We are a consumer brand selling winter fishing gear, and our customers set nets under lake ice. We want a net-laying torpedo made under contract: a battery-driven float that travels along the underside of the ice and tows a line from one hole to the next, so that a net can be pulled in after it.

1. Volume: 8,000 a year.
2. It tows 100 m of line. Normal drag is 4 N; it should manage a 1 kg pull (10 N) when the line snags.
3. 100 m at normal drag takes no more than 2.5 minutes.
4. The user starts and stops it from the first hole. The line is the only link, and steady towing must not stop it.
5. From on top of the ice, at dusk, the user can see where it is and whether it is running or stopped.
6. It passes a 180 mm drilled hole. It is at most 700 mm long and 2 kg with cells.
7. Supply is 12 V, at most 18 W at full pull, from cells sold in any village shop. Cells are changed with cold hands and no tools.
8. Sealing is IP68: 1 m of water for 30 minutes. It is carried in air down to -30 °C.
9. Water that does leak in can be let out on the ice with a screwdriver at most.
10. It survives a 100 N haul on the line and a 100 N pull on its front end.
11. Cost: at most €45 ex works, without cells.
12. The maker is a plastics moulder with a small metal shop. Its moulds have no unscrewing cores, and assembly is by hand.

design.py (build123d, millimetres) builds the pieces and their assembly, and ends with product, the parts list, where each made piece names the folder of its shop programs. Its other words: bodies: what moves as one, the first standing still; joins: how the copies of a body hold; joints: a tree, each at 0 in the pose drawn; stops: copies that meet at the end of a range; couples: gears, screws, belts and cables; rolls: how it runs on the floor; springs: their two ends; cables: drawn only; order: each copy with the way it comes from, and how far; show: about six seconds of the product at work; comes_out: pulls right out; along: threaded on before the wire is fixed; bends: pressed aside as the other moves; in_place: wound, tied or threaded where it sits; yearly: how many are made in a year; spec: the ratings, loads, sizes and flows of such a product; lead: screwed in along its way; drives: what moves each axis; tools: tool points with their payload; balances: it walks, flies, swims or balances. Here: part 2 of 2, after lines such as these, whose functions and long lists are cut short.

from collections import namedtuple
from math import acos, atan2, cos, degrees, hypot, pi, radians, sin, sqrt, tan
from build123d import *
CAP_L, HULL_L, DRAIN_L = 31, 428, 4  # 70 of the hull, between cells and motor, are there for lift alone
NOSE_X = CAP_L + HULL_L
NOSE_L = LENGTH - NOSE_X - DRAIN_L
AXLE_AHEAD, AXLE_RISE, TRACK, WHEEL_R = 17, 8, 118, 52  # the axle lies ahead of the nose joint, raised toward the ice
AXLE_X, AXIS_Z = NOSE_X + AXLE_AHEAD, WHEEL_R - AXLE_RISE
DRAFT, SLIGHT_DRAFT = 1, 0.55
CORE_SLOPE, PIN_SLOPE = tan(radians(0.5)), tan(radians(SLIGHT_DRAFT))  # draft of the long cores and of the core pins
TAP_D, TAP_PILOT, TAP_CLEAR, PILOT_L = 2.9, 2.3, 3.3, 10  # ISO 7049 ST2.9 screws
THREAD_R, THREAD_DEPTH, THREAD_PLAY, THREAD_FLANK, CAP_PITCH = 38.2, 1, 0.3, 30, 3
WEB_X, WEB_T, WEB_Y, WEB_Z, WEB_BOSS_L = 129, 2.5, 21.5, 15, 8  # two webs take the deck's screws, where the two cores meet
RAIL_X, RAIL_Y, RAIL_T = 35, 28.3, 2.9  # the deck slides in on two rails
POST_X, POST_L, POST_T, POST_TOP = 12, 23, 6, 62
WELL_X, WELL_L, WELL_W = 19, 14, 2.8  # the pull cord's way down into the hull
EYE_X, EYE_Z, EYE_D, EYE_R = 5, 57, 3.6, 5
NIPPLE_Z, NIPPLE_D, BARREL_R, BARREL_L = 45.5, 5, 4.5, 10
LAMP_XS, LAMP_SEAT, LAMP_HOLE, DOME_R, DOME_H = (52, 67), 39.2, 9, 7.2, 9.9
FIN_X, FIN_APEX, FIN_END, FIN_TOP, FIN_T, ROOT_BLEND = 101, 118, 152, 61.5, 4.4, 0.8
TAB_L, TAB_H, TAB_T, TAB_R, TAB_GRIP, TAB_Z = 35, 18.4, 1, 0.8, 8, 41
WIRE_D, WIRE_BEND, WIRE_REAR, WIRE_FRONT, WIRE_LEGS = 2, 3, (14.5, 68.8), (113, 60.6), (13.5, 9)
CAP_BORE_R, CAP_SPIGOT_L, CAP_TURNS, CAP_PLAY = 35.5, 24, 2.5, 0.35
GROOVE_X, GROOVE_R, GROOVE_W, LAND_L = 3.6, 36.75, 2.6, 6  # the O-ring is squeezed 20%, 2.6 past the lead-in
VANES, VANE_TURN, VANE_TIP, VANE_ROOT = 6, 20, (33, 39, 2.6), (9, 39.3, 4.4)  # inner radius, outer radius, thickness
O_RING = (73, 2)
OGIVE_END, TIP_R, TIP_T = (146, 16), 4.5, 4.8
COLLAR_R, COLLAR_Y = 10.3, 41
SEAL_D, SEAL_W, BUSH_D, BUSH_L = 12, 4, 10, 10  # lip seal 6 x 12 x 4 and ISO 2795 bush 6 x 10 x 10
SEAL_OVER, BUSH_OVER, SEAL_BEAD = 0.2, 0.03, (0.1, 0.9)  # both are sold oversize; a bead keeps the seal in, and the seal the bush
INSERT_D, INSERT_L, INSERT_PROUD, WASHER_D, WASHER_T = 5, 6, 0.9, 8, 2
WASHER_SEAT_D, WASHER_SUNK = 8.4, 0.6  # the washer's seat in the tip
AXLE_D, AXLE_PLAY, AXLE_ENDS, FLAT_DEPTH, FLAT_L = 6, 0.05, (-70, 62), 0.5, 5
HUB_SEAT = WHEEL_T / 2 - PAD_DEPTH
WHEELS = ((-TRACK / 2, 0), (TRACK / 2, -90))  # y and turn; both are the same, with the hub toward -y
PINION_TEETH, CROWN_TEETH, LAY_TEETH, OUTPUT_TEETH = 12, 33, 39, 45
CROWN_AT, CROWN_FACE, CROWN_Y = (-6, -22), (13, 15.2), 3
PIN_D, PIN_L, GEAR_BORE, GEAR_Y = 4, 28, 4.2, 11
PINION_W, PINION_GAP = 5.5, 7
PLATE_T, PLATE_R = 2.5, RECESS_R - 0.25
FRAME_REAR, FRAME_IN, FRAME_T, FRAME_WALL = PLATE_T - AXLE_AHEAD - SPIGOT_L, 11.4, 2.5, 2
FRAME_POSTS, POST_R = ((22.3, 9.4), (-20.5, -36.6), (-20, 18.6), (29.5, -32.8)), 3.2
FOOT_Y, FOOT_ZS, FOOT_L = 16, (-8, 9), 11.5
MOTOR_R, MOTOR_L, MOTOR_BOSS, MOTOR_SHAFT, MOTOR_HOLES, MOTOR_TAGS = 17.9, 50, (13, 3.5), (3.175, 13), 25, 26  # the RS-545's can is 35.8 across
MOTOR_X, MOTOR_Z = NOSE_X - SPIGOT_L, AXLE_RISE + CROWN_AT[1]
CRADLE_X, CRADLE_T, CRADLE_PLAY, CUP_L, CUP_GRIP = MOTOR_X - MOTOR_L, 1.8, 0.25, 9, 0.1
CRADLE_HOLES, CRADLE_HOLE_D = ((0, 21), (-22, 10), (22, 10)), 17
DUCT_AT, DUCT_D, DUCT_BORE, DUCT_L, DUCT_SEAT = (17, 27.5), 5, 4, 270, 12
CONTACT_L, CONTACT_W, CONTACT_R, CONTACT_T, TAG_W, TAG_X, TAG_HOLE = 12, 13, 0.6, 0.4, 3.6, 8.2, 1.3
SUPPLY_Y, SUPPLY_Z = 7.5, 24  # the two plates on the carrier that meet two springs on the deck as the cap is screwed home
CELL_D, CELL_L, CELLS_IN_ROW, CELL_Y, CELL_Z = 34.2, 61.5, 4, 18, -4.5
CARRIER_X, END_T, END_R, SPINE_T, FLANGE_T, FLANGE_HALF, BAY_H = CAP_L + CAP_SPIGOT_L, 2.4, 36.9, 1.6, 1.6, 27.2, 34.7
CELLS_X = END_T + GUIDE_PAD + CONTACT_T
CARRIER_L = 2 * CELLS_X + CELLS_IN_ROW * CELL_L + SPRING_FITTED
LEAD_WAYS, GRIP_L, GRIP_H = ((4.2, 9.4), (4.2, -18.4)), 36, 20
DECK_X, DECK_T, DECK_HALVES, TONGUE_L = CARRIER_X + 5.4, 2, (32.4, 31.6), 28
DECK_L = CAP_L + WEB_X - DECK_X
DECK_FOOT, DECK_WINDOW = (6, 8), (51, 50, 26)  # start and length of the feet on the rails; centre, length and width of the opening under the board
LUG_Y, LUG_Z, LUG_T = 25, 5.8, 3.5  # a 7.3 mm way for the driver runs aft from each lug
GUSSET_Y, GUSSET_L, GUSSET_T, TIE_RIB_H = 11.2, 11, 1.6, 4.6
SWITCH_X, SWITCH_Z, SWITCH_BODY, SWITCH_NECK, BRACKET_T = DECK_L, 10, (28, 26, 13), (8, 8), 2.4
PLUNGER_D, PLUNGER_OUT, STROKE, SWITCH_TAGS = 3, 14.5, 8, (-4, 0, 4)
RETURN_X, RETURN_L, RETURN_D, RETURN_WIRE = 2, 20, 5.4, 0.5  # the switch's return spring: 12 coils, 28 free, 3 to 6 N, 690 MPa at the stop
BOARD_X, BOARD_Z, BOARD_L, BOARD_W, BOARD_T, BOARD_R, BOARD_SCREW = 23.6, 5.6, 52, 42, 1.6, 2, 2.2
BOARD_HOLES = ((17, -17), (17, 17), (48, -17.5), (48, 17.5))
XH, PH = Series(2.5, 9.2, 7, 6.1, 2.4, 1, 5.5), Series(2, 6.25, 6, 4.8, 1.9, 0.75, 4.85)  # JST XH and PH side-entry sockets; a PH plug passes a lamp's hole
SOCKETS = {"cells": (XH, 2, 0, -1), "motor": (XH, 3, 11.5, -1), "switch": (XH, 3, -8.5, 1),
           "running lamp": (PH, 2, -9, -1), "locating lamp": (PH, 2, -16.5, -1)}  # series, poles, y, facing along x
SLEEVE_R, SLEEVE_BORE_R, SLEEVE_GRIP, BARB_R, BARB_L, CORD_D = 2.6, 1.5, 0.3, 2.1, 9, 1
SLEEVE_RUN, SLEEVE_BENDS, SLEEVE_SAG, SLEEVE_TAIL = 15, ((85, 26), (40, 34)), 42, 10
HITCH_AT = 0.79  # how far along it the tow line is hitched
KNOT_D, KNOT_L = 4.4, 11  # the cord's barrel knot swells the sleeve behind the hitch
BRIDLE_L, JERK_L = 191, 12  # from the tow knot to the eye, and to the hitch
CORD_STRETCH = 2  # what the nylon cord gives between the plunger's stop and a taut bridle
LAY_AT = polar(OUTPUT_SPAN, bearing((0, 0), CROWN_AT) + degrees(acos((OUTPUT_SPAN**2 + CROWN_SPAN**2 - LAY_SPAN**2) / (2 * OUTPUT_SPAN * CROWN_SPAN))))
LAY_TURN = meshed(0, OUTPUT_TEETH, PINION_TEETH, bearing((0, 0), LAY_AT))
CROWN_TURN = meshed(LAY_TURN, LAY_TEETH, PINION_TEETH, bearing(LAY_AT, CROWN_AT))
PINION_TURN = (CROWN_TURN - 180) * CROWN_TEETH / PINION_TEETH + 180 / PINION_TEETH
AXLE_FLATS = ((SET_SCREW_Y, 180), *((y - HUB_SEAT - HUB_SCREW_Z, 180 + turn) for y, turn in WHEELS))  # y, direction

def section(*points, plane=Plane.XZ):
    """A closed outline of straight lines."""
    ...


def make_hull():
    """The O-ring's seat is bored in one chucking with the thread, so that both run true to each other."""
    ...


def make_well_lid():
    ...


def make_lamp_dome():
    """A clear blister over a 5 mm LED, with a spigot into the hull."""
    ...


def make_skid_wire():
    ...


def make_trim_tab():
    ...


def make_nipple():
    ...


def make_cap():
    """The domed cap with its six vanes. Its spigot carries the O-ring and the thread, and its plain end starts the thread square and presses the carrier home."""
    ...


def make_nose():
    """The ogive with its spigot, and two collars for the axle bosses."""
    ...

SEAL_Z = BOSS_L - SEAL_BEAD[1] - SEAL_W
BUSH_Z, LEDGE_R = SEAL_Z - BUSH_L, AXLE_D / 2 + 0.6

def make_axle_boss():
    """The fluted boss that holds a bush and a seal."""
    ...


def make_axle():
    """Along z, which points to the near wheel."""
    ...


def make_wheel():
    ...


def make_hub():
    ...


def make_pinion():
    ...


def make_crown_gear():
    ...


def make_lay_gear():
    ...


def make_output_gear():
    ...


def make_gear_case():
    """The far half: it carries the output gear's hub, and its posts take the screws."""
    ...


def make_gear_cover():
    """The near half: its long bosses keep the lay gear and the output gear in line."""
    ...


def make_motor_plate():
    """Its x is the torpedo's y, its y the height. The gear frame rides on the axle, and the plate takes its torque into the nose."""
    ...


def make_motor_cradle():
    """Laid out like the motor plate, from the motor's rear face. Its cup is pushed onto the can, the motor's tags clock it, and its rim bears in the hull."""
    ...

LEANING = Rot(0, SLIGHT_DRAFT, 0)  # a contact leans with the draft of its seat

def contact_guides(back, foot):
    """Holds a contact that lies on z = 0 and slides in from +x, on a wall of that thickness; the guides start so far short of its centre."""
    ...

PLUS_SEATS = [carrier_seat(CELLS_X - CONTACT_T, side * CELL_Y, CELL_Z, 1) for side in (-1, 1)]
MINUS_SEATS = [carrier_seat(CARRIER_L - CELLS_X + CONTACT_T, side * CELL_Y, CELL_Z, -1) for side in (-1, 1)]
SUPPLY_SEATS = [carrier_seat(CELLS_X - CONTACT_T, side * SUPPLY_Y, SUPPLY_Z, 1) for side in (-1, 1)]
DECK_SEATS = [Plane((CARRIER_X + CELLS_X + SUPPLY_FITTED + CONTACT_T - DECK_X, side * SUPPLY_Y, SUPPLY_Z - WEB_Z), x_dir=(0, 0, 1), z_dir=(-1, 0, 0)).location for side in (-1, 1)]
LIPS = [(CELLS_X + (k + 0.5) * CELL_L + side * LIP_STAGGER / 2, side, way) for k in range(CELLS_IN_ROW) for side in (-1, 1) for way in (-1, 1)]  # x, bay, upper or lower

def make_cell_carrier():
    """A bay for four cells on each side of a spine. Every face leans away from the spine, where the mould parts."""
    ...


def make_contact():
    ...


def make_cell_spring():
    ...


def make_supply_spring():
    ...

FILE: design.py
def make_deck():
    """Its edges run on the hull's rails and its tongue between the webs, so that the lugs arrive in line with the screw holes."""
    bracket_x, rest = SWITCH_X - BRACKET_T, SWITCH_Z - SWITCH_BODY[2] / 2
    edge = ((0, DECK_HALVES[0]), (DECK_L - 1, DECK_HALVES[1]), (DECK_L, DECK_HALVES[1] - 1), (DECK_L, WEB_Y - 0.15), (DECK_L + 2 * WEB_T, WEB_Y - 0.15), (DECK_L + TONGUE_L, SWITCH_BODY[1] / 2 - 1))
    with BuildPart() as lug:  # for a screw into the hull's web
        with BuildSketch(Plane.YZ.offset(DECK_L)):
            with Locations((0, LUG_Z)):
                Circle(POST_R - 0.2)
            Polygon((-POST_R, DECK_T), (POST_R, DECK_T), (POST_R - 0.3, LUG_Z + 0.5), (0.3 - POST_R, LUG_Z + 0.5), align=None)
            with Locations((0, LUG_Z)):
                Circle(TAP_CLEAR / 2, mode=Mode.SUBTRACT)
        extrude(amount=-LUG_T - 1)
        split(bisect_by=Plane((DECK_L - LUG_T, 0, LUG_Z - POST_R), z_dir=(1, 0, -PIN_SLOPE)))
    with BuildPart() as deck:
        with BuildSketch():
            Polygon(*edge, *((x, -y) for x, y in reversed(edge)), align=None)
            with Locations((DECK_WINDOW[0], 0)):
                RectangleRounded(*DECK_WINDOW[1:], 5, mode=Mode.SUBTRACT)
        extrude(amount=DECK_T, dir=(0, 0, 1))
        with BuildSketch():  # feet make up for the rails' draft
            with Locations(*((DECK_FOOT[0], side * (RAIL_Y + 2.2)) for side in (-1, 1))):
                Rectangle(DECK_FOOT[1], 3, align=(Align.MIN, Align.CENTER))
        extrude(amount=(sum(DECK_FOOT) - DECK_L) * PIN_SLOPE)
        with Locations(*DECK_SEATS):  # posts for the supply springs
            add(contact_guides(DECK_T, SUPPLY_Z - WEB_Z - DECK_T / 2))
        with BuildSketch(Plane.XY.offset(DECK_T)):  # bosses for the board
            with Locations(*((BOARD_X + x, y) for x, y in BOARD_HOLES)):
                Circle(2.6)
        extrude(amount=BOARD_Z - DECK_T, taper=DRAFT)
        with BuildSketch(Plane.XY.offset(BOARD_Z)):
            with Locations(*((BOARD_X + x, y) for x, y in BOARD_HOLES)):
                Circle(0.9)
        extrude(amount=-BOARD_Z, taper=SLIGHT_DRAFT, mode=Mode.SUBTRACT)
        # bracket with an open slot for the switch's neck, and a rib that ties it to the lugs
        with BuildSketch(Plane.XY.offset(DECK_T)):
            with Locations((bracket_x, 0)):
                Rectangle(BRACKET_T, 2 * GUSSET_Y + GUSSET_T + 0.4, align=(Align.MIN, Align.CENTER))
        extrude(amount=SWITCH_Z + 5 - DECK_T, taper=SLIGHT_DRAFT)
        with BuildSketch(Plane.XY.offset(DECK_T)):
            with Locations((bracket_x, 0)):
                Rectangle(BRACKET_T, 2 * (LUG_Y - POST_R + 0.7), align=(Align.MIN, Align.CENTER))
        extrude(amount=TIE_RIB_H - DECK_T, taper=SLIGHT_DRAFT)
        with BuildSketch(Plane.XY.offset(DECK_T)):  # gussets take a jerk on the cord
            with Locations(*((bracket_x + 1, y) for y in (-GUSSET_Y, GUSSET_Y))):
                Rectangle(GUSSET_L + 1, GUSSET_T, align=(Align.MAX, Align.CENTER))
        extrude(amount=SWITCH_Z + 4 - DECK_T, taper=SLIGHT_DRAFT)
        extrude(section((bracket_x - GUSSET_L, DECK_T), (bracket_x - 0.5, SWITCH_Z + 4), (bracket_x - GUSSET_L, SWITCH_Z + 4)), GUSSET_Y + GUSSET_T, both=True, mode=Mode.SUBTRACT)
        with BuildSketch(Plane.YZ.offset(bracket_x - 1)):
            with Locations((0, SWITCH_Z)):
                Circle(SWITCH_NECK[0] / 2 + 0.1)
                Trapezoid(SWITCH_NECK[0] + 0.6, 6, 88, rotation=180, align=(Align.CENTER, Align.MAX))
        extrude(amount=BRACKET_T + 2, mode=Mode.SUBTRACT)
        with BuildSketch(Plane.XY.offset(DECK_T)):  # rails under the switch
            with Locations((SWITCH_X + SWITCH_BODY[0] / 2 - 1, 0)):
                with GridLocations(0, 16, 1, 2):
                    Rectangle(SWITCH_BODY[0], 1.4)
        extrude(amount=rest - DECK_T, taper=DRAFT)
        with GridLocations(0, 2 * LUG_Y, 1, 2):
            add(lug.part)
    return deck.part


def socket_place(name):
    """A socket on the board: origin amid its pins, +x out of its mouth."""
    series, _, y, facing = SOCKETS[name]
    return Location((BOARD_L - series.depth if facing > 0 else series.depth, y, BOARD_T), 0 if facing > 0 else 180)


def poles(series, count):
    return [(k - (count - 1) / 2) * series.pitch for k in range(count)]


def make_board():
    with BuildPart() as board:
        with BuildSketch():
            RectangleRounded(BOARD_L, BOARD_W, BOARD_R, align=(Align.MIN, Align.CENTER))
            with Locations(*BOARD_HOLES):
                Circle(BOARD_SCREW / 2 + 0.1, mode=Mode.SUBTRACT)
            for name, (series, count, y, _) in SOCKETS.items():
                with Locations(*((socket_place(name).position.X, y + pole) for pole in poles(series, count))):
                    Circle(series.hole / 2, mode=Mode.SUBTRACT)
        extrude(amount=BOARD_T)
    return board.part


# ---------------------------------------------------------------- bought parts


def ring(bore, outside, height):
    with BuildPart() as part:
        with BuildSketch():
            Circle(outside / 2)
            Circle(bore / 2, mode=Mode.SUBTRACT)
        extrude(amount=height)
    return part.part


def pan_screw(d, length, head_d, head_h, tapping=False):
    tip_r, tip_l = (0.1 * d, 0.8 * d) if tapping else (0.38 * d, 0.12 * d)
    with BuildPart() as screw:
        revolve(section((0, -length), (tip_r, -length), (d / 2, tip_l - length), (d / 2, 0), (head_d / 2, 0), (head_d / 2, head_h), (0, head_h)), Axis.Z)
        fillet(screw.edges().filter_by(GeomType.CIRCLE).sort_by(Axis.Z)[-1], 0.55 * head_h)
        for plane in (Plane.XZ, Plane.YZ):
            extrude(section((-0.5 * d, head_h), (0.5 * d, head_h), (0.15 * d, 0.35 * head_h), (-0.15 * d, 0.35 * head_h), plane=plane), 0.11 * d, both=True, mode=Mode.SUBTRACT)
    return screw.part


SET_SCREW_L, HUB_SCREW_L, DRAIN_SCREW_L = 5, 5, 6


def make_set_screw():
    with BuildPart() as screw:
        revolve(section((0, 0), (2, 0), (2, 0.5 - SET_SCREW_L), (1.55, -SET_SCREW_L), (0, -SET_SCREW_L)), Axis.Z)
        with BuildSketch():
            RegularPolygon(1, 6, major_radius=False)
        extrude(amount=-2, mode=Mode.SUBTRACT)
    return screw.part


def make_gear_pin():
    with BuildPart() as pin:
        Cylinder(PIN_D / 2, PIN_L, align=(Align.CENTER, Align.CENTER, Align.MIN))
        chamfer(pin.edges().filter_by(GeomType.CIRCLE), 0.4)
    return pin.part


def make_o_ring(bore, cord):
    with BuildPart() as o_ring:
        Torus((bore + cord) / 2, cord / 2)
    return o_ring.part


def make_bush():
    with BuildPart() as bush:
        add(ring(AXLE_D, BUSH_D + BUSH_OVER, BUSH_L))
        chamfer(bush.edges().filter_by(GeomType.CIRCLE), 0.3)
    return bush.part


def make_lip_seal():
    """The lip points outward, toward the water."""
    rim = (SEAL_D + SEAL_OVER) / 2
    with BuildPart() as seal:
        revolve(section((3.2, 0), (SEAL_D / 2 - 0.3, 0), (rim, 0.5), (rim, SEAL_W), (5, SEAL_W), (5, 1.2), (4, 1.2), (3.8, 3.4), (3.2, 3.4), (2.85, 2.7), (3.2, 1.5)), Axis.Z)
    return seal.part


def make_motor():
    """The can, with its face at z = 0."""
    boss_r, boss_l, journal = MOTOR_BOSS[0] / 2, MOTOR_BOSS[1], MOTOR_SHAFT[0] / 2 + 0.02
    with BuildPart() as motor:
        revolve(section((journal, boss_l), (boss_r - 0.4, boss_l), (boss_r, boss_l - 0.4), (boss_r, 0), (MOTOR_R - 1.5, 0), (MOTOR_R, -1.5), (MOTOR_R, -MOTOR_L), (boss_r, -MOTOR_L),
                        (boss_r, -MOTOR_L - 2.5), (0, -MOTOR_L - 2.5), (0, -MOTOR_L - 1), (journal, -MOTOR_L - 1), (journal, 7 - MOTOR_L), (12.2, 7 - MOTOR_L), (12.2, -6), (journal, -6)), Axis.Z)
        with GridLocations(0, MOTOR_HOLES, 1, 2):  # M3
            Hole(1.5, 4.5)
        with Locations((0, 0, -MOTOR_L)):  # solder tags
            with GridLocations(MOTOR_TAGS, 0, 2, 1):
                Box(0.5, 3.8, 5.5, align=(Align.CENTER, Align.CENTER, Align.MAX))
    return motor.part


def make_armature():
    shaft_r = MOTOR_SHAFT[0] / 2
    with BuildPart() as armature:
        revolve(section((0, MOTOR_SHAFT[1]), (shaft_r - 0.3, MOTOR_SHAFT[1]), (shaft_r, MOTOR_SHAFT[1] - 0.3), (shaft_r, -6.2), (9, -6.2), (9, -10), (11.7, -10), (11.7, -31), (9, -31), (9, -35),
                        (4, -35), (4, 7.2 - MOTOR_L), (shaft_r, 7.2 - MOTOR_L), (shaft_r, -MOTOR_L), (0, -MOTOR_L)), Axis.Z)
    return armature.part


def make_cell():
    """From its plus cap at z = 0 to its base."""
    with BuildPart() as cell:
        revolve(section((0, 0), (4.5, 0), (4.5, 1.5), (CELL_D / 2 - 0.8, 1.5), (CELL_D / 2, 2.3), (CELL_D / 2, CELL_L - 0.8), (CELL_D / 2 - 0.8, CELL_L), (0, CELL_L)), Axis.Z)
    return cell.part


def make_led():
    with BuildPart() as led:
        with BuildSketch(Plane.XZ):
            with BuildLine():
                Polyline((0, 8.6), (0, 0), (2.9, 0), (2.9, 1), (2.5, 1), (2.5, 6.1))
                RadiusArc((2.5, 6.1), (0, 8.6), -2.5)
            make_face()
        revolve(axis=Axis.Z)
        with GridLocations(2.5, 0, 2, 1):
            Box(0.5, 0.5, 4, align=(Align.CENTER, Align.CENTER, Align.MAX))
    return led.part


def make_pull_switch():
    """Its shoulder at x = 0; the threaded neck points to -x."""
    length, width, height = SWITCH_BODY
    with BuildPart() as switch:
        with BuildSketch():
            RectangleRounded(length, width, 3, align=(Align.MIN, Align.CENTER))
        extrude(amount=height / 2, both=True)
        with BuildSketch(Plane.YZ):
            Circle(SWITCH_NECK[0] / 2)
        extrude(amount=-SWITCH_NECK[1])
        with Locations(*((5, -width / 2, z) for z in SWITCH_TAGS)):
            Box(2.8, 4, 0.5, align=(Align.CENTER, Align.MAX, Align.CENTER))
        guide = PLUNGER_D / 2 + 0.05
        seat, stop = RETURN_X, RETURN_X + RETURN_L - STROKE
        revolve(section((-SWITCH_NECK[1], 0), (-SWITCH_NECK[1], guide), (seat, guide), (seat, 2.9), (stop, 2.9), (stop, 3.6), (stop + STROKE + 2, 3.6), (stop + STROKE + 2, 0)), Axis.X, mode=Mode.SUBTRACT)
    return switch.part


def make_plunger():
    head = RETURN_X + RETURN_L
    with BuildPart() as plunger:
        revolve(section((-PLUNGER_OUT, 0), (-PLUNGER_OUT, PLUNGER_D / 2), (head, PLUNGER_D / 2), (head, 3.5), (head + 2, 3.5), (head + 2, 0)), Axis.X)
        with Locations((2 - PLUNGER_OUT, 0, 0)):  # eye for the cord
            Cylinder(CORD_D / 2 + 0.2, PLUNGER_D, mode=Mode.SUBTRACT)
    return plunger.part


def make_switch_nut():
    with BuildPart() as nut:
        with BuildSketch():
            RegularPolygon(6.5, 6, major_radius=False)
            Circle(SWITCH_NECK[0] / 2, mode=Mode.SUBTRACT)
        extrude(amount=4)
    return nut.part


PLUG_FLOOR, PLUG_PROUD = 0.8, 2.3


def plug_section(series, count, x, grip=0):
    """A plug's body with the two ribs that key it."""
    height, places = series.height - 2, poles(series, count)
    with BuildSketch(Plane.YZ.offset(x)) as outline:
        with Locations((0, PLUG_FLOOR)):
            Rectangle(count * series.pitch + 0.8 + grip, height, align=(Align.CENTER, Align.MIN))
        with Locations(*((y, PLUG_FLOOR + height) for y in (places[0], places[-1]))):
            Rectangle(0.8, 0.6, align=(Align.CENTER, Align.MIN))
    return outline.sketch


def plug_back(series):
    """The middle of the face where the leads leave a plug."""
    return series.depth + PLUG_PROUD, 0, PLUG_FLOOR + series.height / 2 - 1


def make_socket(series, count):
    pin, back = 0.32 * series.hole, series.depth - series.body + 0.3
    with BuildPart() as socket:
        with Locations((series.depth, 0, 0)):
            Box(series.body, count * series.pitch + series.rim, series.height, align=(Align.MAX, Align.CENTER, Align.MIN))
        extrude(plug_section(series, count, series.depth), -series.entry, mode=Mode.SUBTRACT)
        for y in poles(series, count):
            extrude(section((-pin, -3.2), (pin, -3.2), (pin, 2.5), (back, 2.5), (back, 2.5 + 2 * pin), (-pin, 2.5 + 2 * pin), plane=Plane.XZ.offset(-y)), pin, both=True)
    return socket.part


def make_plug(series, count):
    with BuildPart() as plug:
        extrude(plug_section(series, count, series.depth - series.entry, grip=0.06), series.entry + PLUG_PROUD)
        with Locations(plug_back(series)):
            Box(0.9, count * series.pitch + series.rim - 0.1, series.height - 0.7, align=(Align.MAX, Align.CENTER, Align.CENTER))
    return plug.part


def sleeve_path():
    """The sleeve's centre line in its own x and z, from the post's rear face."""
    with BuildLine(Plane.XZ) as path:
        run = Line((0, 0), (-SLEEVE_RUN, 0))
        for (radius, angle), straight in zip(SLEEVE_BENDS, (SLEEVE_SAG, SLEEVE_TAIL)):
            bend = JernArc(run @ 1, run % 1, radius, angle)
            run = PolarLine(bend @ 1, straight, direction=bend % 1)
    return path.wire()


def make_sleeve():
    """Stretched over the nipple at one end, and tied shut at the other; the cord ends inside it."""
    path = sleeve_path()
    end, knot_at = Plane(path @ 1, z_dir=path % 1), HITCH_AT + KNOT_L / 2 / path.length
    knot = Plane(path @ knot_at, x_dir=path % knot_at, z_dir=(0, 1, 0))
    with BuildPart() as sleeve:
        with BuildSketch(Plane.YZ):
            Circle(SLEEVE_R)
            Circle(SLEEVE_BORE_R, mode=Mode.SUBTRACT)
        sweep(path=path)
        revolve(section((0, 1.7), (0, SLEEVE_R + 0.5), (-BARB_L + 1, SLEEVE_R + 0.5), (-BARB_L - 2, SLEEVE_R - 0.1), (-BARB_L - 2, 1.7)), Axis.X)
        revolve(section((0, 0), (0, BARB_R - SLEEVE_GRIP), (-BARB_L, BARB_R - SLEEVE_GRIP), (-BARB_L - 1, 0)), Axis.X, mode=Mode.SUBTRACT)
        for foot, swell, reach, mode in ((SLEEVE_R - 0.6, KNOT_D / 2 + 1, KNOT_L / 2, Mode.ADD), (SLEEVE_BORE_R - 0.5, KNOT_D / 2, KNOT_L / 2 + 0.1, Mode.SUBTRACT)):
            with BuildSketch(knot):
                with BuildLine():
                    ThreePointArc((-reach, foot), (0, swell), (reach, foot))
                    Polyline((reach, foot), (reach, 0), (-reach, 0), (-reach, foot))
                make_face()
            revolve(axis=Axis(knot.origin, knot.x_dir), mode=mode)
        with BuildSketch(end):
            Circle(SLEEVE_BORE_R + 0.1)
        extrude(amount=-6)
    return sleeve.part


def make_binding(bore_r):
    with BuildPart() as binding:
        with BuildSketch(Plane.XZ):
            with Locations(*((bore_r + 0.3, z) for z in (-0.55, 0, 0.55))):
                Circle(0.35)
        revolve(axis=Axis.Z)
    return binding.part


# ---------------------------------------------------------------- places


def spot(x, y, z):
    """A point, by its height over the hull's axis."""
    return [x, y, AXIS_Z + z]


def at(x, y=0, z=0):
    return Pos(*spot(x, y, z))


def ahead(x, y=0, z=0, turn=0):
    """The piece's z points forward, its x to the far side."""
    return at(x, y, z) * Plane.YZ.location * Rot(0, 0, turn)


def astern(x, y=0, z=0, turn=0):
    return ahead(x, y, z, turn) * Rot(0, 180, 0)


def across(y, place=(0, 0), turn=0):
    """On a shaft of the drive: the piece's z points to the near side, its x forward."""
    return at(AXLE_X + place[0], y, AXLE_RISE + place[1]) * Plane.XZ.location * Rot(0, 0, turn)


def outward(side, y):
    return across(side * y) * Rot(90 + 90 * side, 0, 0)


def on_flat(k, length):
    y, direction = AXLE_FLATS[k]
    return across(y, turn=direction) * Pos(AXLE_D / 2 - FLAT_DEPTH + length, 0, 0) * Rot(0, 90, 0)


SIDES = (-1, 1)
ON_DECK = at(DECK_X, 0, WEB_Z)
ON_BOARD = ON_DECK * Pos(BOARD_X, 0, BOARD_Z)
ON_SWITCH = ON_DECK * Pos(SWITCH_X, 0, SWITCH_Z)
ON_POST = at(CAP_L + POST_X, 0, NIPPLE_Z)
ON_CARRIER = at(CARRIER_X)
CONTACTS = [ON_CARRIER * seat * LEANING for seat in PLUS_SEATS + MINUS_SEATS + SUPPLY_SEATS] + [ON_DECK * seat * LEANING for seat in DECK_SEATS]
DUCT_END, DRAIN_X = CRADLE_X - CRADLE_T + DUCT_SEAT, NOSE_X + NOSE_L + INSERT_PROUD
LAMPS = ("running lamp", "locating lamp")
SLEEVE = sleeve_path()

if __name__ == "__main__":
    wheel, hub, axle_boss = make_wheel(), make_hub(), make_axle_boss()
    dome, led, cell = make_lamp_dome(), make_led(), make_cell()
    contact, cell_spring, supply_spring, gear_pin, lip_seal, bush = make_contact(), make_cell_spring(), make_supply_spring(), make_gear_pin(), make_lip_seal(), make_bush()
    hub_screw, motor_screw = pan_screw(3, HUB_SCREW_L, 5.6, 2.4), pan_screw(3, 6, 5.6, 2.4)
    short_screw, frame_screw, board_screw = pan_screw(TAP_D, 9.5, 5.5, 2.4, True), pan_screw(TAP_D, 22, 5.5, 2.4, True), pan_screw(BOARD_SCREW, 6.5, 4.2, 1.8, True)
    power_socket, power_plug, lamp_socket, lamp_plug = make_socket(XH, 3), make_plug(XH, 3), make_socket(PH, 2), make_plug(PH, 2)
    assembly = Compound(children=[
        at(CAP_L) * make_hull(),  # Hull-1
        at(CAP_L) * Rot(-VANE_TURN, 0, 0) * make_cap(),  # Cap-1
        ahead(CAP_L + GROOVE_X) * make_o_ring(*O_RING),  # Cap O-ring-1
        at(NOSE_X) * make_nose(),  # Nose-1
        ahead(DRAIN_X) * ring(4, INSERT_D, -INSERT_L),  # Drain insert-1
        ahead(NOSE_X + NOSE_L - WASHER_SUNK) * ring(INSERT_D, WASHER_D, WASHER_T),  # Drain washer-1
        ahead(DRAIN_X) * pan_screw(4, DRAIN_SCREW_L, 8, 3.1),  # Drain screw-1
        at(CAP_L + WELL_X + WELL_L / 2, 0, POST_TOP) * make_well_lid(),  # Well lid-1
        at(CAP_L + WIRE_REAR[0], 0, WIRE_REAR[1]) * make_skid_wire(),  # Skid wire-1
        at(CAP_L + FIN_X + TAB_GRIP - TAB_L, TAB_T / 2, TAB_Z) * Plane.XZ.location * make_trim_tab(),  # Trim tab-1
        *[at(CAP_L + x, 0, LAMP_SEAT) * dome for x in LAMP_XS],  # Lamp dome
        at(CAP_L + LAMP_XS[0], 0, LAMP_SEAT - 0.2) * led,  # Running lamp-1
        at(CAP_L + LAMP_XS[1], 0, LAMP_SEAT - 0.2) * led,  # Locating lamp-1
        astern(CAP_L + POST_X, 0, NIPPLE_Z) * make_nipple(),  # Nipple-1
        ON_POST * make_sleeve(),  # Latex sleeve-1
        astern(CAP_L + POST_X - 4.5, 0, NIPPLE_Z) * make_binding(SLEEVE_R + 0.5),  # Nipple binding-1
        ON_POST * Plane(SLEEVE @ 1, z_dir=SLEEVE % 1).location * Pos(0, 0, -3.5) * make_binding(SLEEVE_R),  # End binding-1
        ON_POST * Plane(SLEEVE @ HITCH_AT, z_dir=SLEEVE % HITCH_AT).location * make_binding(SLEEVE_R),  # Line hitch-1
        *[outward(side, COLLAR_Y) * axle_boss for side in SIDES],  # Axle boss
        *[outward(side, COLLAR_Y + BUSH_Z) * bush for side in SIDES],  # Bush
        *[outward(side, COLLAR_Y + SEAL_Z) * lip_seal for side in SIDES],  # Lip seal
        across(0) * make_axle(),  # Axle-1
        *[across(y, turn=turn) * wheel for y, turn in WHEELS],  # Wheel
        *[across(y - HUB_SEAT, turn=turn) * hub for y, turn in WHEELS],  # Hub
        *[on_flat(k, HUB_SCREW_L) * hub_screw for k in (1, 2)],  # Hub screw
        across(GEAR_Y) * make_output_gear(),  # Output gear-1
        on_flat(0, SET_SCREW_L) * make_set_screw(),  # Set screw-1
        across(GEAR_Y, LAY_AT, LAY_TURN) * make_lay_gear(),  # Lay gear-1
        across(CROWN_Y, CROWN_AT, CROWN_TURN) * make_crown_gear(),  # Crown gear-1
        *[across(PIN_L / 2, place) * gear_pin for place in (CROWN_AT, LAY_AT)],  # Gear pin
        across(0) * make_gear_case(),  # Gear case-1
        across(0) * make_gear_cover(),  # Gear cover-1
        *[across(-FRAME_IN - FRAME_T, place) * frame_screw for place in FRAME_POSTS],  # Frame screw
        ahead(MOTOR_X) * make_motor_plate(),  # Motor plate-1
        *[astern(MOTOR_X, side * FOOT_Y, AXLE_RISE + z) * short_screw for side in SIDES for z in FOOT_ZS],  # Plate screw
        ahead(MOTOR_X, 0, MOTOR_Z) * make_motor(),  # Motor-1
        ahead(MOTOR_X, 0, MOTOR_Z) * make_armature(),  # Armature-1
        ahead(CRADLE_X) * make_motor_cradle(),  # Motor cradle-1
        ahead(DUCT_END - DUCT_L, *DUCT_AT) * ring(DUCT_BORE, DUCT_D, DUCT_L),  # Lead duct-1
        ahead(MOTOR_X + PINION_GAP, 0, MOTOR_Z, 180 + PINION_TURN) * make_pinion(),  # Pinion-1
        *[ahead(MOTOR_X + PLATE_T, 0, MOTOR_Z + side * MOTOR_HOLES / 2) * motor_screw for side in SIDES],  # Motor screw
        ON_CARRIER * make_cell_carrier(),  # Cell carrier-1
        *[place * contact for place in CONTACTS],  # Contact
        *[ahead(CARRIER_X + CELLS_X, side * SUPPLY_Y, SUPPLY_Z) * supply_spring for side in SIDES],  # Supply spring
        *[ahead(CARRIER_X + CELLS_X + CELLS_IN_ROW * CELL_L, side * CELL_Y, CELL_Z) * cell_spring for side in SIDES],  # Cell spring
        *[ahead(CARRIER_X + CELLS_X + k * CELL_L, side * CELL_Y, CELL_Z) * cell for side in SIDES for k in range(CELLS_IN_ROW)],  # Cell
        ON_DECK * make_deck(),  # Deck-1
        *[astern(CAP_L + WEB_X - LUG_T, side * LUG_Y, WEB_Z + LUG_Z) * short_screw for side in SIDES],  # Deck screw
        ON_SWITCH * make_pull_switch(),  # Pull switch-1
        ON_SWITCH * make_plunger(),  # Plunger-1
        ahead(DECK_X + SWITCH_X + RETURN_X, 0, WEB_Z + SWITCH_Z) * ring(RETURN_D - 2 * RETURN_WIRE, RETURN_D, RETURN_L),  # Return spring-1
        astern(DECK_X + SWITCH_X - BRACKET_T, 0, WEB_Z + SWITCH_Z) * make_switch_nut(),  # Switch nut-1
        ON_BOARD * make_board(),  # Board-1
        *[ON_BOARD * Pos(x, y, BOARD_T) * board_screw for x, y in BOARD_HOLES],  # Board screw
        ON_BOARD * socket_place("cells") * make_socket(XH, 2),  # Cell socket-1
        *[ON_BOARD * socket_place(name) * power_socket for name in ("motor", "switch")],  # Power socket
        *[ON_BOARD * socket_place(name) * lamp_socket for name in LAMPS],  # Lamp socket
        ON_BOARD * socket_place("cells") * make_plug(XH, 2),  # Cell plug-1
        *[ON_BOARD * socket_place(name) * power_plug for name in ("motor", "switch")],  # Power plug
        *[ON_BOARD * socket_place(name) * lamp_plug for name in LAMPS],  # Lamp plug
    ])


# ---------------------------------------------------------------- leads and lines

FORE, AFT, UP, DOWN, FAR, NEAR = (1, 0, 0), (-1, 0, 0), (0, 0, 1), (0, 0, -1), (0, 1, 0), (0, -1, 0)
POWER_D, SIGNAL_D, LINE_D = 1.5, 1, 1.4  # 0.34 mm2 leads, the thickest that the plugs take; 0.14 mm2 leads; line
# The latex, not the switch, carries the tow: 5 N stretch it 45 mm, and the cord inside is still slack. At 11 N the cord draws the plunger, at 16 N the switch steps,
# and 2 mm later the bridle is taut: of a 100 N haul the eye then takes two thirds, and the switch 20 N. The hitch is set on a jig, to the bridle's length.
CORD_SLACK = BRIDLE_L + POST_X - EYE_X - JERK_L - HITCH_AT * SLEEVE.length - STROKE - CORD_STRETCH


def via(x, y, z, way, body="hull"):
    return [body, spot(x, y, z), list(way)]


def on(place, point, way):
    """A point and a direction of a placed piece."""
    origin = (place * Pos(*point)).position
    return ["hull", list(origin), list((place * Pos(*point) * Pos(*way)).position - origin)]


def pole(name, k, way=FORE):
    series, count = SOCKETS[name][:2]
    return on(ON_BOARD * socket_place(name) * Pos(0, poles(series, count)[k]), plug_back(series), way)


def tag(k, way):
    """A lead's end on the tag of a contact."""
    return ["hull", list((CONTACTS[k] * Pos(TAG_X, 0, CONTACT_T)).position), list(way)]


def along_sleeve(part):
    return on(ON_POST, tuple(SLEEVE @ part), tuple(SLEEVE % part))


def cable(d, finish, *through):
    return {"d": d, "finish": finish, "through": list(through)}


def cell_leads():
    """In the carrier: plus from the far row, minus from the near row, and the link between the rows. On the deck: from its two springs to the board."""
    (y, upper), (_, lower) = LEAD_WAYS
    rear, front, window, tag_y = CARRIER_X + CELLS_X + 0.4, CARRIER_X + CARRIER_L - CELLS_X - 4, CARRIER_X + LIPS[0][0], CELL_Y + TAG_X
    roof, floor = CELL_Z + BAY_H / 2 - 1.3, CELL_Z - BAY_H / 2 + 1.3
    over_flange = lambda side: (via(rear, side * (FLANGE_HALF + 2), WEB_Z, UP), via(rear, side * (FLANGE_HALF - 4), SUPPLY_Z - 1, (0, -side, 0.4)), tag(5 if side > 0 else 4, (0, -side, 0)))
    return [cable(POWER_D, "red plastic", tag(1, UP), *over_flange(1)),
            cable(POWER_D, "black plastic", tag(2, (-0.5, 0, 1)), via(front, -CELL_Y, upper, FAR), via(front - 9, -y, upper, AFT), via(rear + 6, -y, upper, AFT), via(rear, -y - 6, roof, NEAR),
                  via(rear, 2 - FLANGE_HALF, roof, NEAR), *over_flange(-1)),
            cable(POWER_D, "blue plastic", tag(0, (0.3, -0.3, -1)), via(rear, -tag_y - 0.5, CELL_Z - CONTACT_W / 2 - 2, DOWN), via(rear, 6 - tag_y, floor, FAR), via(rear, -y - 6, floor, FAR), via(rear + 6, -y, lower, FORE), via(window - 7, -y, lower - 1, FORE),
                  via(window, 0, floor + 0.5, (1, 1.2, 0)), via(window + 7, y, lower - 1, FORE), via(front - 9, y, lower, FORE), via(front, CELL_Y, lower, FAR), tag(3, (0.5, 0, 1))),
            cable(POWER_D, "red plastic", tag(7, FORE), pole("cells", 0, AFT)), cable(POWER_D, "black plastic", tag(6, FORE), pole("cells", 1, AFT))]


def motor_lead(k, side, finish):
    """From the board through a fold that lets the deck out of the mouth, along the duct, and back through the cradle to a tag of the motor."""
    start = pole("motor", k)
    (x, y, z), (duct_y, duct_z), tag_x, bend = start[1], DUCT_AT, CRADLE_X - CRADLE_T - 2, 3 * POWER_D
    z, level, fold, hole_z = z - AXIS_Z, duct_z + side * 0.8, (x + 18, x + 44), CRADLE_HOLES[0][1] - 4
    lanes = (3.5, 11.5, 19.5)
    return cable(POWER_D, finish, start, via(x - bend, y - 1, z + 3.2, UP), via(x + 1, y - 2.5, z + 6.4, FORE), via(fold[0] + 4, lanes[0], level, FORE), via(fold[1], lanes[0], level, FORE),
                 via(fold[1] + 4, lanes[0] + 4, level, FAR), via(fold[1], lanes[1], level, AFT), via(fold[0] + 4, lanes[1], level, AFT), via(fold[0], lanes[1] + 4, level, FAR),
                 via(fold[0] + 4, lanes[2], level, FORE), via(DUCT_END - DUCT_L - 2, duct_y, level, FORE), via(DUCT_END + 1, duct_y, level, FORE),
                 via(DUCT_END + 9 + 2 * side, duct_y / 2 + side, (level + hole_z) / 2, (0, -1, -0.6)), via(DUCT_END, side * 2, hole_z, AFT), via(CRADLE_X + 1, side * 2, hole_z, AFT),
                 via(tag_x, side * 4, hole_z - 7, (0, side * 0.5, -1)), via(tag_x, side * MOTOR_TAGS / 2, MOTOR_Z + 1.9, DOWN))


def lamp_lead(k, finish):
    """About 90 long, so that it is plugged outside the mouth; the spare length lies folded over the board."""
    start = pole(LAMPS[k // 2], k % 2)
    (x, y, z), leg = start[1], CAP_L + LAMP_XS[k // 2] + (k % 2 - 0.5) * 2.5
    z, rise, fold, lane, top = z - AXIS_Z, 6, x + 33 + 2.5 * k, 1.2 * k - 6.1, LAMP_SEAT - 4.5
    return cable(SIGNAL_D, finish, start, via(x - rise / 2, y, z + rise / 2, UP), via(x, y, z + rise, FORE), via(fold, y, z + 4, FORE),
                 via(fold + 4, (y + lane) / 2, (z + 4 + top) / 2, (0, lane - y, top - z - 4)), via(fold, lane, top, AFT), via(leg - lane, lane, top, AFT), via(leg, -0.25, top + 0.7, (0, 1, 0.1)))


def switch_lead(k, finish):
    return cable(POWER_D, finish, pole("switch", k), on(ON_SWITCH, (-4, -SWITCH_BODY[1] / 2 - 2.5, SWITCH_TAGS[k]), FORE), on(ON_SWITCH, (3.6, -SWITCH_BODY[1] / 2 - 2.5, SWITCH_TAGS[k]), FORE))


def slack_cord():
    """The pull cord's spare length, coiled loosely inside the sleeve between the nipple and the hitch."""
    start, end, radius = BARB_L + 2, HITCH_AT * SLEEVE.length - 1, SLEEVE_BORE_R - CORD_D / 2 - 0.05
    quarters = round(sqrt((end - start + CORD_SLACK) ** 2 - (end - start) ** 2) / (pi / 2 * radius))
    step, points = (end - start) / quarters, []
    for k in range(quarters + 1):
        part = (start + k * step) / SLEEVE.length
        across_sleeve = Plane(SLEEVE @ part, x_dir=FAR, z_dir=SLEEVE % part).location
        points.append(on(ON_POST * across_sleeve * Rot(0, 0, 90 * k), (radius, 0, 0), (0, pi / 2 * radius, step)))
    return points


def lines():
    """The pull cord inside the sleeve, with a knot behind the hitch; the slack bridle from the tow eye; the tow line, tied to bridle and hitch."""
    eye_x, well_x, knot, tie = CAP_L + EYE_X, CAP_L + WELL_X, (-65, 0, 15), (SLEEVE @ HITCH_AT) + Vector(CAP_L + POST_X, 0, NIPPLE_Z)
    behind_hitch = lambda length: along_sleeve(HITCH_AT + length / SLEEVE.length)
    pull = cable(CORD_D, "white nylon", via(DECK_X + SWITCH_X - PLUNGER_OUT + 2, 0, WEB_Z + SWITCH_Z, (-1, 0, 0.12), "plunger"), via(well_x + WELL_L + 2, 0, 35.6, (-1, 0, 0.2)),
                 via(well_x + WELL_L / 2, 0, 40.5, (-1, 0, 1)), via(well_x, 0, NIPPLE_Z, AFT), along_sleeve(BARB_L / SLEEVE.length), *slack_cord(), behind_hitch(KNOT_L / 2))
    stopper = cable(KNOT_D - 0.6, "white nylon", behind_hitch(KNOT_L / 2 - 2), behind_hitch(KNOT_L / 2 + 2))
    bridle = [cable(LINE_D, "white nylon", via(eye_x - 0.8, 0, EYE_Z, (0, side, 0)), via(eye_x - 4, side * 3.8, EYE_Z, AFT), via(eye_x - 10, side * 0.7, EYE_Z + 1, (-1, 0, 0.3)),
                    via(-4, side * 0.7, 65, AFT), via(-32, side * 0.7, 58, (-1, 0, -0.75)), via(-53, side * 3, 35, (-0.65, 0, -1)), via(-70, side * 5, 9, (-0.6, 0, -1)),
                    via(-80, side * 4, -10, (-1, -side * 0.3, -0.8)), via(-84, 0, -8, (0, -side, 0.8)), via(-76, -side * 2, 3, (0.8, 0, 1)), via(*knot, (1, 0, 1))) for side in SIDES]
    tow = cable(2 * LINE_D, "white nylon", via(*knot, (-1, 0, 0.1)), via(-91, 0, 11, (-1, 0, -0.3)), via(-115, 0, 1, (-1, 0, -0.5)))
    jerk = cable(LINE_D, "white nylon", via(*knot, (1, 0, -0.1)), via(tie.X - 2.2, 0, tie.Z + 2.4, (1, 0, -0.2)))
    tails = [cable(CORD_D, "white nylon", via(eye_x - 10, 0, EYE_Z, (-0.5, -1, -0.5)), via(*bend, (-0.3, -1, -0.7)), via(*end, way))
             for bend, end, way in (((15, -14, 42), (12, -33, 27), (0.3, -0.7, -1)), ((10, -7, 46), (-14, -14, 22), (-0.6, -0.2, -1)))]
    knots = [cable(d, "white nylon", via(x + d / 2, 0, z, AFT), via(x - d / 2, 0, z, AFT)) for d, x, z in ((3 * LINE_D, eye_x - 10, EYE_Z + 1), (4 * LINE_D, knot[0], knot[2]))]
    return [pull, stopper, *bridle, tow, jerk, *tails, *knots]


def made(folder, material, finish, **more):
    return {"folder": folder, "material": material, "finish": finish, **more}


def bought(name, material, finish, grams, **more):
    return {"bought": name, "material": material, "finish": finish, "grams": grams, **more}


def thread(male, d, pitch, start, end):
    return {"male": male, "d": d, "pitch": pitch, "from": list(start), "to": list(end)}

def put(copies, way, travel):
    return {"put": copies.split(", "), "from": list(way), "travel": travel}


def copies(name, count):
    return ", ".join(f"{name}-{k + 1}" for k in range(count))


def hinge(name, body, place):
    return {"name": name, "type": "hinge", "on": "hull", "moves": body, "at": spot(AXLE_X + place[0], 0, AXLE_RISE + place[1]), "axis": list(FAR)}


WHITE, RED, BLUE, STAINLESS = "#f1f0ea plastic", "#d4121a plastic", "#0a72d2 plastic", "stainless steel"
MOTOR = "brushed DC motor RS-545, 12 V 1.5 A, 6000 rpm at 20 mN m"
SWITCH = "rotary pull-cord switch, 4 positions, 6 A, 3 to 6 N, with its return spring"
RATIO = CROWN_TEETH * LAY_TEETH * OUTPUT_TEETH / PINION_TEETH**3
DRAIN_PITCH, DRAIN_TURNS = 0.7, 11
HUB_WAYS = [(cos(radians(direction)), 0, sin(radians(direction))) for _, direction in AXLE_FLATS[1:]]

product = {
    "name": "Under-ice net-laying torpedo",
    "yearly": 8000,
    "pieces": {
        "Hull": made("hull", "ABS", WHITE),
        "Cap": made("cap", "PP", BLUE),
        "Nose": made("nose", "ABS", RED),
        "Axle boss": made("axle_boss", "ABS", RED),
        "Well lid": made("well_lid", "ABS", WHITE),
        "Lamp dome": made("lamp_dome", "PC", "clear"),
        "Skid wire": made("skid_wire", "stainless steel 304", STAINLESS),
        "Trim tab": made("trim_tab", "aluminium 5052-H32", "aluminium"),
        "Nipple": made("nipple", "brass C360", "brass"),
        "Axle": made("axle", "stainless steel 303", STAINLESS),
        "Wheel": made("wheel", "stainless steel 304", "polished stainless steel"),
        "Hub": made("hub", "brass C260", "brass", set=True),
        "Output gear": made("output_gear", "sintered steel", "steel"),
        "Lay gear": made("lay_gear", "acetal (POM)", "white plastic"),
        "Crown gear": made("crown_gear", "PA6", "#e9e2c8 plastic"),
        "Pinion": made("pinion", "brass C360", "brass"),
        "Gear case": made("gear_case", "PA6-GF30", "dark grey plastic"),
        "Gear cover": made("gear_cover", "PA6-GF30", "dark grey plastic"),
        "Motor plate": made("motor_plate", "ABS", "grey plastic"),
        "Motor cradle": made("motor_cradle", "ABS", "grey plastic"),
        "Cell carrier": made("cell_carrier", "PP", "black plastic"),
        "Contact": made("contact", "brass C260", "nickel"),
        "Cell spring": made("cell_spring", "spring steel", "nickel"),
        "Supply spring": made("supply_spring", "spring steel", "nickel"),
        "Deck": made("deck", "ABS", "grey plastic"),
        "Board": made("board", "FR4", "green"),
        "Motor": bought(MOTOR, "steel", "zinc steel", 105, threads=[thread(False, 3, 0.5, (0, side * MOTOR_HOLES / 2, 0), (0, side * MOTOR_HOLES / 2, -4.5)) for side in SIDES]),
        "Armature": bought(MOTOR, "steel", "steel", 55),
        "Pull switch": bought(SWITCH, "bakelite", "black plastic", 12, threads=[thread(True, SWITCH_NECK[0], 0.75, (0, 0, 0), (-SWITCH_NECK[1], 0, 0))]),
        "Plunger": bought(SWITCH, "brass", "brass", 2),
        "Return spring": bought(SWITCH, "stainless spring steel 301", STAINLESS, 0.5),
        "Switch nut": {"bought": "ISO4035 M8x0.75"},
        "Cell": bought("D cell IEC R20, zinc-carbon, 1.5 V", "steel", "#24324f paint", 90),
        "Running lamp": {"bought": "LED 5", "finish": "green plastic"},
        "Locating lamp": {"bought": "LED 5", "finish": "clear"},
        "Cell socket": bought("socket JST S2B-XH-A, 3 A", "PA6", "white plastic", 0.3),
        "Power socket": bought("socket JST S3B-XH-A, 3 A", "PA6", "white plastic", 0.4),
        "Lamp socket": bought("socket JST S2B-PH-K, 2 A", "PA6", "white plastic", 0.2),
        "Cell plug": bought("keyed plug JST XHP-2, 3 A", "PA6", "white plastic", 0.3),
        "Power plug": bought("keyed plug JST XHP-3, 3 A", "PA6", "white plastic", 0.4),
        "Lamp plug": bought("keyed plug JST PHR-2, 2 A", "PA6", "white plastic", 0.1),
        "Bush": bought("oil-filled sintered bronze bush ISO 2795 6 x 10 x 10", "sintered bronze", "bronze", 3.4),
        "Lip seal": bought("shaft lip seal 6 x 12 x 4, low-temperature NBR, stainless spring", "rubber NBR", "black rubber", 0.6),
        "Cap O-ring": {"bought": f"ORING {O_RING[0]}x{O_RING[1]}", "material": "silicone"},
        "Lead duct": bought(f"rigid PVC tube {DUCT_BORE} x {DUCT_D}, {DUCT_L} long", "PVC", "grey plastic", 2.7),
        "Latex sleeve": bought("latex tube 3 x 5, 130 long", "rubber NR", "#d6ab52 rubber", 1.8),
        "Nipple binding": bought("nylon twine 0.7, three turns", "nylon", "#c99a48 plastic", 0.05),
        "End binding": bought("nylon twine 0.7, three turns", "nylon", "#c99a48 plastic", 0.05),
        "Line hitch": bought("nylon twine 0.7, three turns", "nylon", "white plastic", 0.05),
        "Drain insert": {"bought": f"INSERT M4x{INSERT_L}"},
        "Drain washer": bought(f"sealing washer {INSERT_D} x {WASHER_D} x {WASHER_T}, EPDM", "rubber EPDM", "black rubber", 0.1),
        "Drain screw": {"bought": f"ISO7045 M4x{DRAIN_SCREW_L}", "material": "stainless steel 304", "finish": STAINLESS},
        "Hub screw": {"bought": f"ISO7045 M3x{HUB_SCREW_L}", "material": "brass", "finish": "brass"},
        "Set screw": {"bought": f"ISO4026 M4x{SET_SCREW_L}"},
        "Gear pin": {"bought": f"ISO2338 {PIN_D}x{PIN_L}"},
        "Motor screw": {"bought": "ISO7045 M3x6"},
        "Frame screw": {"bought": "TAPPING 2.9x22"},
        "Plate screw": {"bought": "TAPPING 2.9x9.5"},
        "Deck screw": {"bought": "TAPPING 2.9x9.5"},
        "Board screw": {"bought": "TAPPING 2.2x6.5"},
    },
    "bodies": {
        "hull": ["Hull-1"],
        "axle": ["Axle-1", "Wheel-1", "Wheel-2", "Hub-1", "Hub-2", "Hub screw-1", "Hub screw-2", "Output gear-1", "Set screw-1"],
        "lay gear": ["Lay gear-1"],
        "crown gear": ["Crown gear-1"],
        "rotor": ["Armature-1", "Pinion-1"],
        "plunger": ["Plunger-1"],
        "cap": ["Cap-1", "Cap O-ring-1"],
        "drain screw": ["Drain screw-1"],
    },
    "joins": [
        *[[copy, "Hull-1", "glue"] for copy in ("Well lid-1", "Skid wire-1", "Trim tab-1", "Nipple-1", "Lamp dome-1", "Lamp dome-2")],
        ["Running lamp-1", "Lamp dome-1", "glue"], ["Locating lamp-1", "Lamp dome-2", "glue"],
        ["Axle boss-1", "Nose-1", "glue"], ["Axle boss-2", "Nose-1", "glue"], ["Nose-1", "Hull-1", "glue"],  # gap-filling ABS cement, as on water pipe
        ["Drain insert-1", "Nose-1", "press"],  # knurled, and melted in
        *[[f"{name}-{k}", f"Axle boss-{k}", "press"] for name in ("Bush", "Lip seal") for k in (1, 2)],
        ["Hub-1", "Wheel-1", "stake"], ["Hub-2", "Wheel-2", "stake"], ["Pinion-1", "Armature-1", "press"],
        ["Latex sleeve-1", "Nipple-1", "press"],  # stretched over the barb, where the binding clamps it
        *[[copy, "Latex sleeve-1", "tie"] for copy in ("Nipple binding-1", "End binding-1", "Line hitch-1")],
        ["Motor cradle-1", "Motor-1", "press"], ["Lead duct-1", "Motor cradle-1", "glue"],
        *[[f"Contact-{k}", "Cell carrier-1" if k <= 6 else "Deck-1", "snap"] for k in range(1, 9)],
        *[[f"Cell-{k + 1}", "Cell carrier-1", "snap"] for k in range(2 * CELLS_IN_ROW)],
        ["Cell spring-1", "Contact-3", "solder"], ["Cell spring-2", "Contact-4", "solder"], ["Supply spring-1", "Contact-7", "solder"], ["Supply spring-2", "Contact-8", "solder"],
        *[[copy, "Board-1", "solder"] for copy in ("Cell socket-1", "Power socket-1", "Power socket-2", "Lamp socket-1", "Lamp socket-2")],
        *[[f"{kind} plug-{k}", f"{kind} socket-{k}", "press"] for kind, k in (("Cell", 1), ("Power", 1), ("Power", 2), ("Lamp", 1), ("Lamp", 2))],  # friction locks
    ],
    "joints": [
        hinge("wheels", "axle", (0, 0)),
        hinge("layshaft", "lay gear", LAY_AT),
        hinge("crown shaft", "crown gear", CROWN_AT),
        {"name": "motor shaft", "type": "hinge", "on": "hull", "moves": "rotor", "at": spot(MOTOR_X, 0, MOTOR_Z), "axis": list(FORE)},
        {"name": "switch pull", "type": "slide", "on": "hull", "moves": "plunger", "at": list(ON_SWITCH.position), "axis": list(AFT), "range": [0, STROKE]},
        {"name": "cap", "type": "screw", "on": "hull", "moves": "cap", "at": spot(CAP_L, 0, 0), "axis": list(AFT), "pitch": CAP_PITCH, "range": [0, 360 * (CAP_TURNS + 1)], "comes_out": True},
        {"name": "drain", "type": "screw", "on": "hull", "moves": "drain screw", "at": spot(NOSE_X + NOSE_L, 0, 0), "axis": list(FORE), "pitch": DRAIN_PITCH, "range": [0, 360 * DRAIN_TURNS],
         "comes_out": True},
    ],
    "stops": [{"joint": "switch pull", "at": end, "between": ["Plunger-1", "Pull switch-1"]} for end in (0, STROKE)] + [{"joint": "cap", "at": 0, "between": ["Cap-1", "Hull-1"]}],
    "springs": [{"copy": "Return spring-1", "from": ["hull", spot(DECK_X + SWITCH_X + RETURN_X, 0, WEB_Z + SWITCH_Z)],
                 "to": ["plunger", spot(DECK_X + SWITCH_X + RETURN_X + RETURN_L, 0, WEB_Z + SWITCH_Z)]}],
    "couples": [
        {"follows": "layshaft", "drive": "wheels", "ratio": -OUTPUT_TEETH / PINION_TEETH, "between": ["Lay gear-1", "Output gear-1"]},
        {"follows": "crown shaft", "drive": "layshaft", "ratio": -LAY_TEETH / PINION_TEETH, "between": ["Crown gear-1", "Lay gear-1"]},
        {"follows": "motor shaft", "drive": "crown shaft", "ratio": -CROWN_TEETH / PINION_TEETH, "between": ["Pinion-1", "Crown gear-1"]},
    ],
    # At 12 V: 20 mN m x 33.5 x 0.8 = 0.54 N m at 179 rpm, which is 10 N at the teeth and 0.97 m/s.
    # The cells sag under load: 0.99 m/s running light, 0.86 at a tow of 4 N, 0.6 at the rated torque; stalled they give 3 A and 1.2 N m.
    "drives": [{"joint": "wheels", "by": ["Motor-1", "Armature-1"], "rated": 0.53, "peak": 1.2, "speed": round(6000 * 6 / RATIO), "brake": False}],
    # Lift presses the wheels to the ice with 6.3 N and the skid with 3.7 N; the sharp points then grip up to about 11 N, just over the 10 N of a snag, and slip at about 1.6 A.
    # With alkaline cells of 140 to 145 g it still floats level: 5 N on the wheels, 0.8 to 1.1 N on the skid, 9 N of grip.
    "tools": [{"on": "Hull-1", "at": spot(CAP_L + EYE_X, 0, EYE_Z), "payload_kg": 1}],
    "balances": True,  # it floats, and its lift holds the wheels against the ice
    "rolls": {"along": list(FORE), "wheels": [["wheels", "Wheel-1"], ["wheels", "Wheel-2"]], "driven_by": "wheels"},
    "bends": [["Latex sleeve-1", "Cap-1"]],
    # Supply: one 12 V rail from eight D cells in series, 0.8 A towing, 1.5 A rated and 3 A stalled, by two spring contacts to J1.
    # An electronic cut-out on the board stops the motor after a second above 1.8 A, over the 1.6 A at which the wheels slip and under the stall, and in any case after 5 minutes;
    # it then changes the running lamp for the flashing one, until the switch is stepped round to run again.
    # Stop: the pull switch (J2, three leads) carries the motor's current itself; its pulls give run, stop with flashing lamp, off, off.
    # Motor: through the cut-out, J3, two 0.34 mm2 leads. Lamps: J4 and J5, two leads each; 4 mA steady while running, 18 mA from the 555 flasher when stopped.
    # It has no brake, encoder, sensor or fan.
    "cables": [
        *cell_leads(),
        motor_lead(0, 1, "red plastic"), motor_lead(2, -1, "black plastic"),
        *[lamp_lead(k, f"{colour} plastic") for k, colour in enumerate(("blue", "black", "white", "black"))],
        *[switch_lead(k, f"{colour} plastic") for k, colour in enumerate(("red", "orange", "yellow"))],
        *lines(),
    ],
    # Service: the carrier slides out once the cap is off, with nothing to unplug; the deck follows by two screws; the lip seals are prised out from outside.
    # The bow is cemented in, and isn't opened again: a run takes two minutes, so the brushes outlast the hull.
    # Grease: one synthetic grease for -40 C that is safe on ABS, nylon, acetal, NBR and silicone (PAO, NLGI 1); it is kept off the faces that are cemented
    "order": [
        # Teeth, pins, thrust faces and the frame's two bores on the axle are greased as they go in
        {"group": "gearbox", "steps": [
            {"put": ["Gear case-1"]}, put(copies("Gear pin", 2), NEAR, 30), put("Output gear-1", NEAR, 30), put("Lay gear-1", NEAR, 30), put("Crown gear-1", NEAR, 30),
            put("Gear cover-1", NEAR, 25), put(copies("Frame screw", 4), NEAR, 25)]},
        {"group": "motor", "steps": [
            {"put": ["Motor-1", "Armature-1"]}, put("Pinion-1", FORE, 10), put("Motor plate-1", FORE, 20), put(copies("Motor screw", 2), FORE, 15)]},
        {"group": "drive", "steps": [{"put": ["@gearbox"]}, put("@motor", AFT, 20), put(copies("Plate screw", 4), AFT, 75)]},
        {"group": "cradle", "steps": [{"put": ["Motor cradle-1"]}, put("Lead duct-1", AFT, 15)]},
        # Each seal's lip is greased
        *[{"group": f"boss {k}", "steps": [{"put": [f"Axle boss-{k}"]}, put(f"Bush-{k}", out, 16), put(f"Lip seal-{k}", out, 10)]} for k, out in ((1, NEAR), (2, FAR))],
        # The axle lines up the two bosses while their cement sets
        {"group": "bow", "steps": [
            {"put": ["Nose-1"]}, put("Drain insert-1", FORE, 10), put("@drive", AFT, 70), put("Axle-1", NEAR, 120),
            put("@boss 1", NEAR, 40), put("@boss 2", FAR, 35), put("Set screw-1", AFT, 95), put("@cradle", AFT, 15)]},
        # Springs and leads are soldered to the contacts on the bench, before these meet any plastic
        *[{"group": f"spring contact {k}", "steps": [{"put": [f"Contact-{k}"]}, put(spring, AFT, 5)]}
          for k, spring in ((3, "Cell spring-1"), (4, "Cell spring-2"), (7, "Supply spring-1"), (8, "Supply spring-2"))],
        {"group": "board", "steps": [{"put": ["Board-1"]}, put("Cell socket-1, Power socket-1, Power socket-2, Lamp socket-1, Lamp socket-2", UP, 10)]},
        {"group": "switch", "steps": [{"put": ["Pull switch-1", "Plunger-1", "Return spring-1"]}]},
        # The plugs of the motor and the lamps hang out of the hull's mouth, and go in while the deck is 60 short of home
        {"group": "controls", "steps": [
            {"put": ["Deck-1"]}, put("@spring contact 7", UP, 20), put("@spring contact 8", UP, 20), put("@switch", UP, 20), put("Switch nut-1", AFT, 16),
            put("@board", UP, 15), put(copies("Board screw", 4), UP, 15), put("Power plug-2", FORE, 6),
            {"put": ["Cell plug-1", "Power plug-1", "Lamp plug-1", "Lamp plug-2"], "path": [[-7, 0, 0], [0, 0, 20]]}]},
        {"group": "running lamp", "steps": [{"put": ["Lamp dome-1"]}, put("Running lamp-1", DOWN, 15)]},
        {"group": "locating lamp", "steps": [{"put": ["Lamp dome-2"]}, put("Locating lamp-1", DOWN, 15)]},
        *[{"group": f"wheel {k}", "steps": [{"put": [f"Wheel-{k}"]}, put(f"Hub-{k}", NEAR, 10)]} for k in (1, 2)],
        {"group": "carrier", "steps": [
            {"put": ["Cell carrier-1"]}, put("Contact-1, Contact-5", NEAR, 40), put("Contact-2, Contact-6", FAR, 40), put("@spring contact 3", NEAR, 40), put("@spring contact 4", FAR, 40),
            *[put(f"Cell-{k}", NEAR if k <= CELLS_IN_ROW else FAR, 40) for k in range(2 * CELLS_IN_ROW, 0, -1)]]},
        # The O-ring and the thread are greased, and again whenever the cells are changed
        {"group": "cap", "steps": [{"put": ["Cap-1"]}, put("Cap O-ring-1", FORE, 15)]},
        {"put": ["Hull-1"]}, put("Nipple-1", AFT, 20), put("@running lamp", UP, 15), put("@locating lamp", UP, 15), put("Trim tab-1", UP, 25),
        put("@bow", FORE, 330), put("Drain washer-1", FORE, 10), put("Drain screw-1", FORE, 15),
        put("@controls", AFT, 165), put(copies("Deck screw", 2), AFT, 145), put("Well lid-1", UP, 10), put("Skid wire-1", UP, 20),
        put("@wheel 1", NEAR, 20), put("@wheel 2", FAR, 20), *[put(f"Hub screw-{k + 1}", way, 60) for k, way in enumerate(HUB_WAYS)],
        put("@carrier", AFT, 295), {**put("@cap", AFT, 27), "lead": CAP_PITCH, "at": spot(CAP_L, 0, 0)}, put("Latex sleeve-1", AFT, 15),
        {"put": ["Nipple binding-1", "End binding-1", "Line hitch-1"], "in_place": "wound"},
    ],
    "show": [
        {"move": {"switch pull": STROKE}, "seconds": 0.4}, {"move": {"switch pull": 0}, "seconds": 0.3}, {"light": True, "seconds": 0.3},
        {"move": {"wheels": 720}, "seconds": 3.5, "steady": True},
        {"move": {"switch pull": STROKE}, "seconds": 0.4}, {"move": {"switch pull": 0}, "seconds": 0.3}, {"light": True, "seconds": 0.8},
    ],
    # Mass: 1.05 kg empty, and 720 g of cells, in 2.79 l. The sealing class is an estimate, for 1 m of water.
    "spec": {"size": [None, 130, 110], "grams": 1770, "volts": 12, "watts": 18, "ip": 68,
             "loads": [{"on": "Hull-1", "newtons": 100, "way": list(AFT), "at": spot(CAP_L + EYE_X, 0, EYE_Z)}, {"joint": "wheels", "newton_metres": 1.2},
                       {"on": "Pull switch-1", "newtons": 100, "way": list(AFT), "at": list(ON_SWITCH.position)}, {"on": "Nose-1", "newtons": 100, "way": list(FORE), "at": spot(AXLE_X, 0, AXLE_RISE)}],
             "flows": [{"of": "water", "bar": 0.1, "in": spot(NOSE_X + NOSE_L - 2 * TIP_T, 0, 0), "out": spot(NOSE_X + NOSE_L + 1, 0, TIP_R + 1),
                        "open": {"drain": 360 * DRAIN_TURNS}, "shut": {"drain": 0}, "bore": 3}]},
}
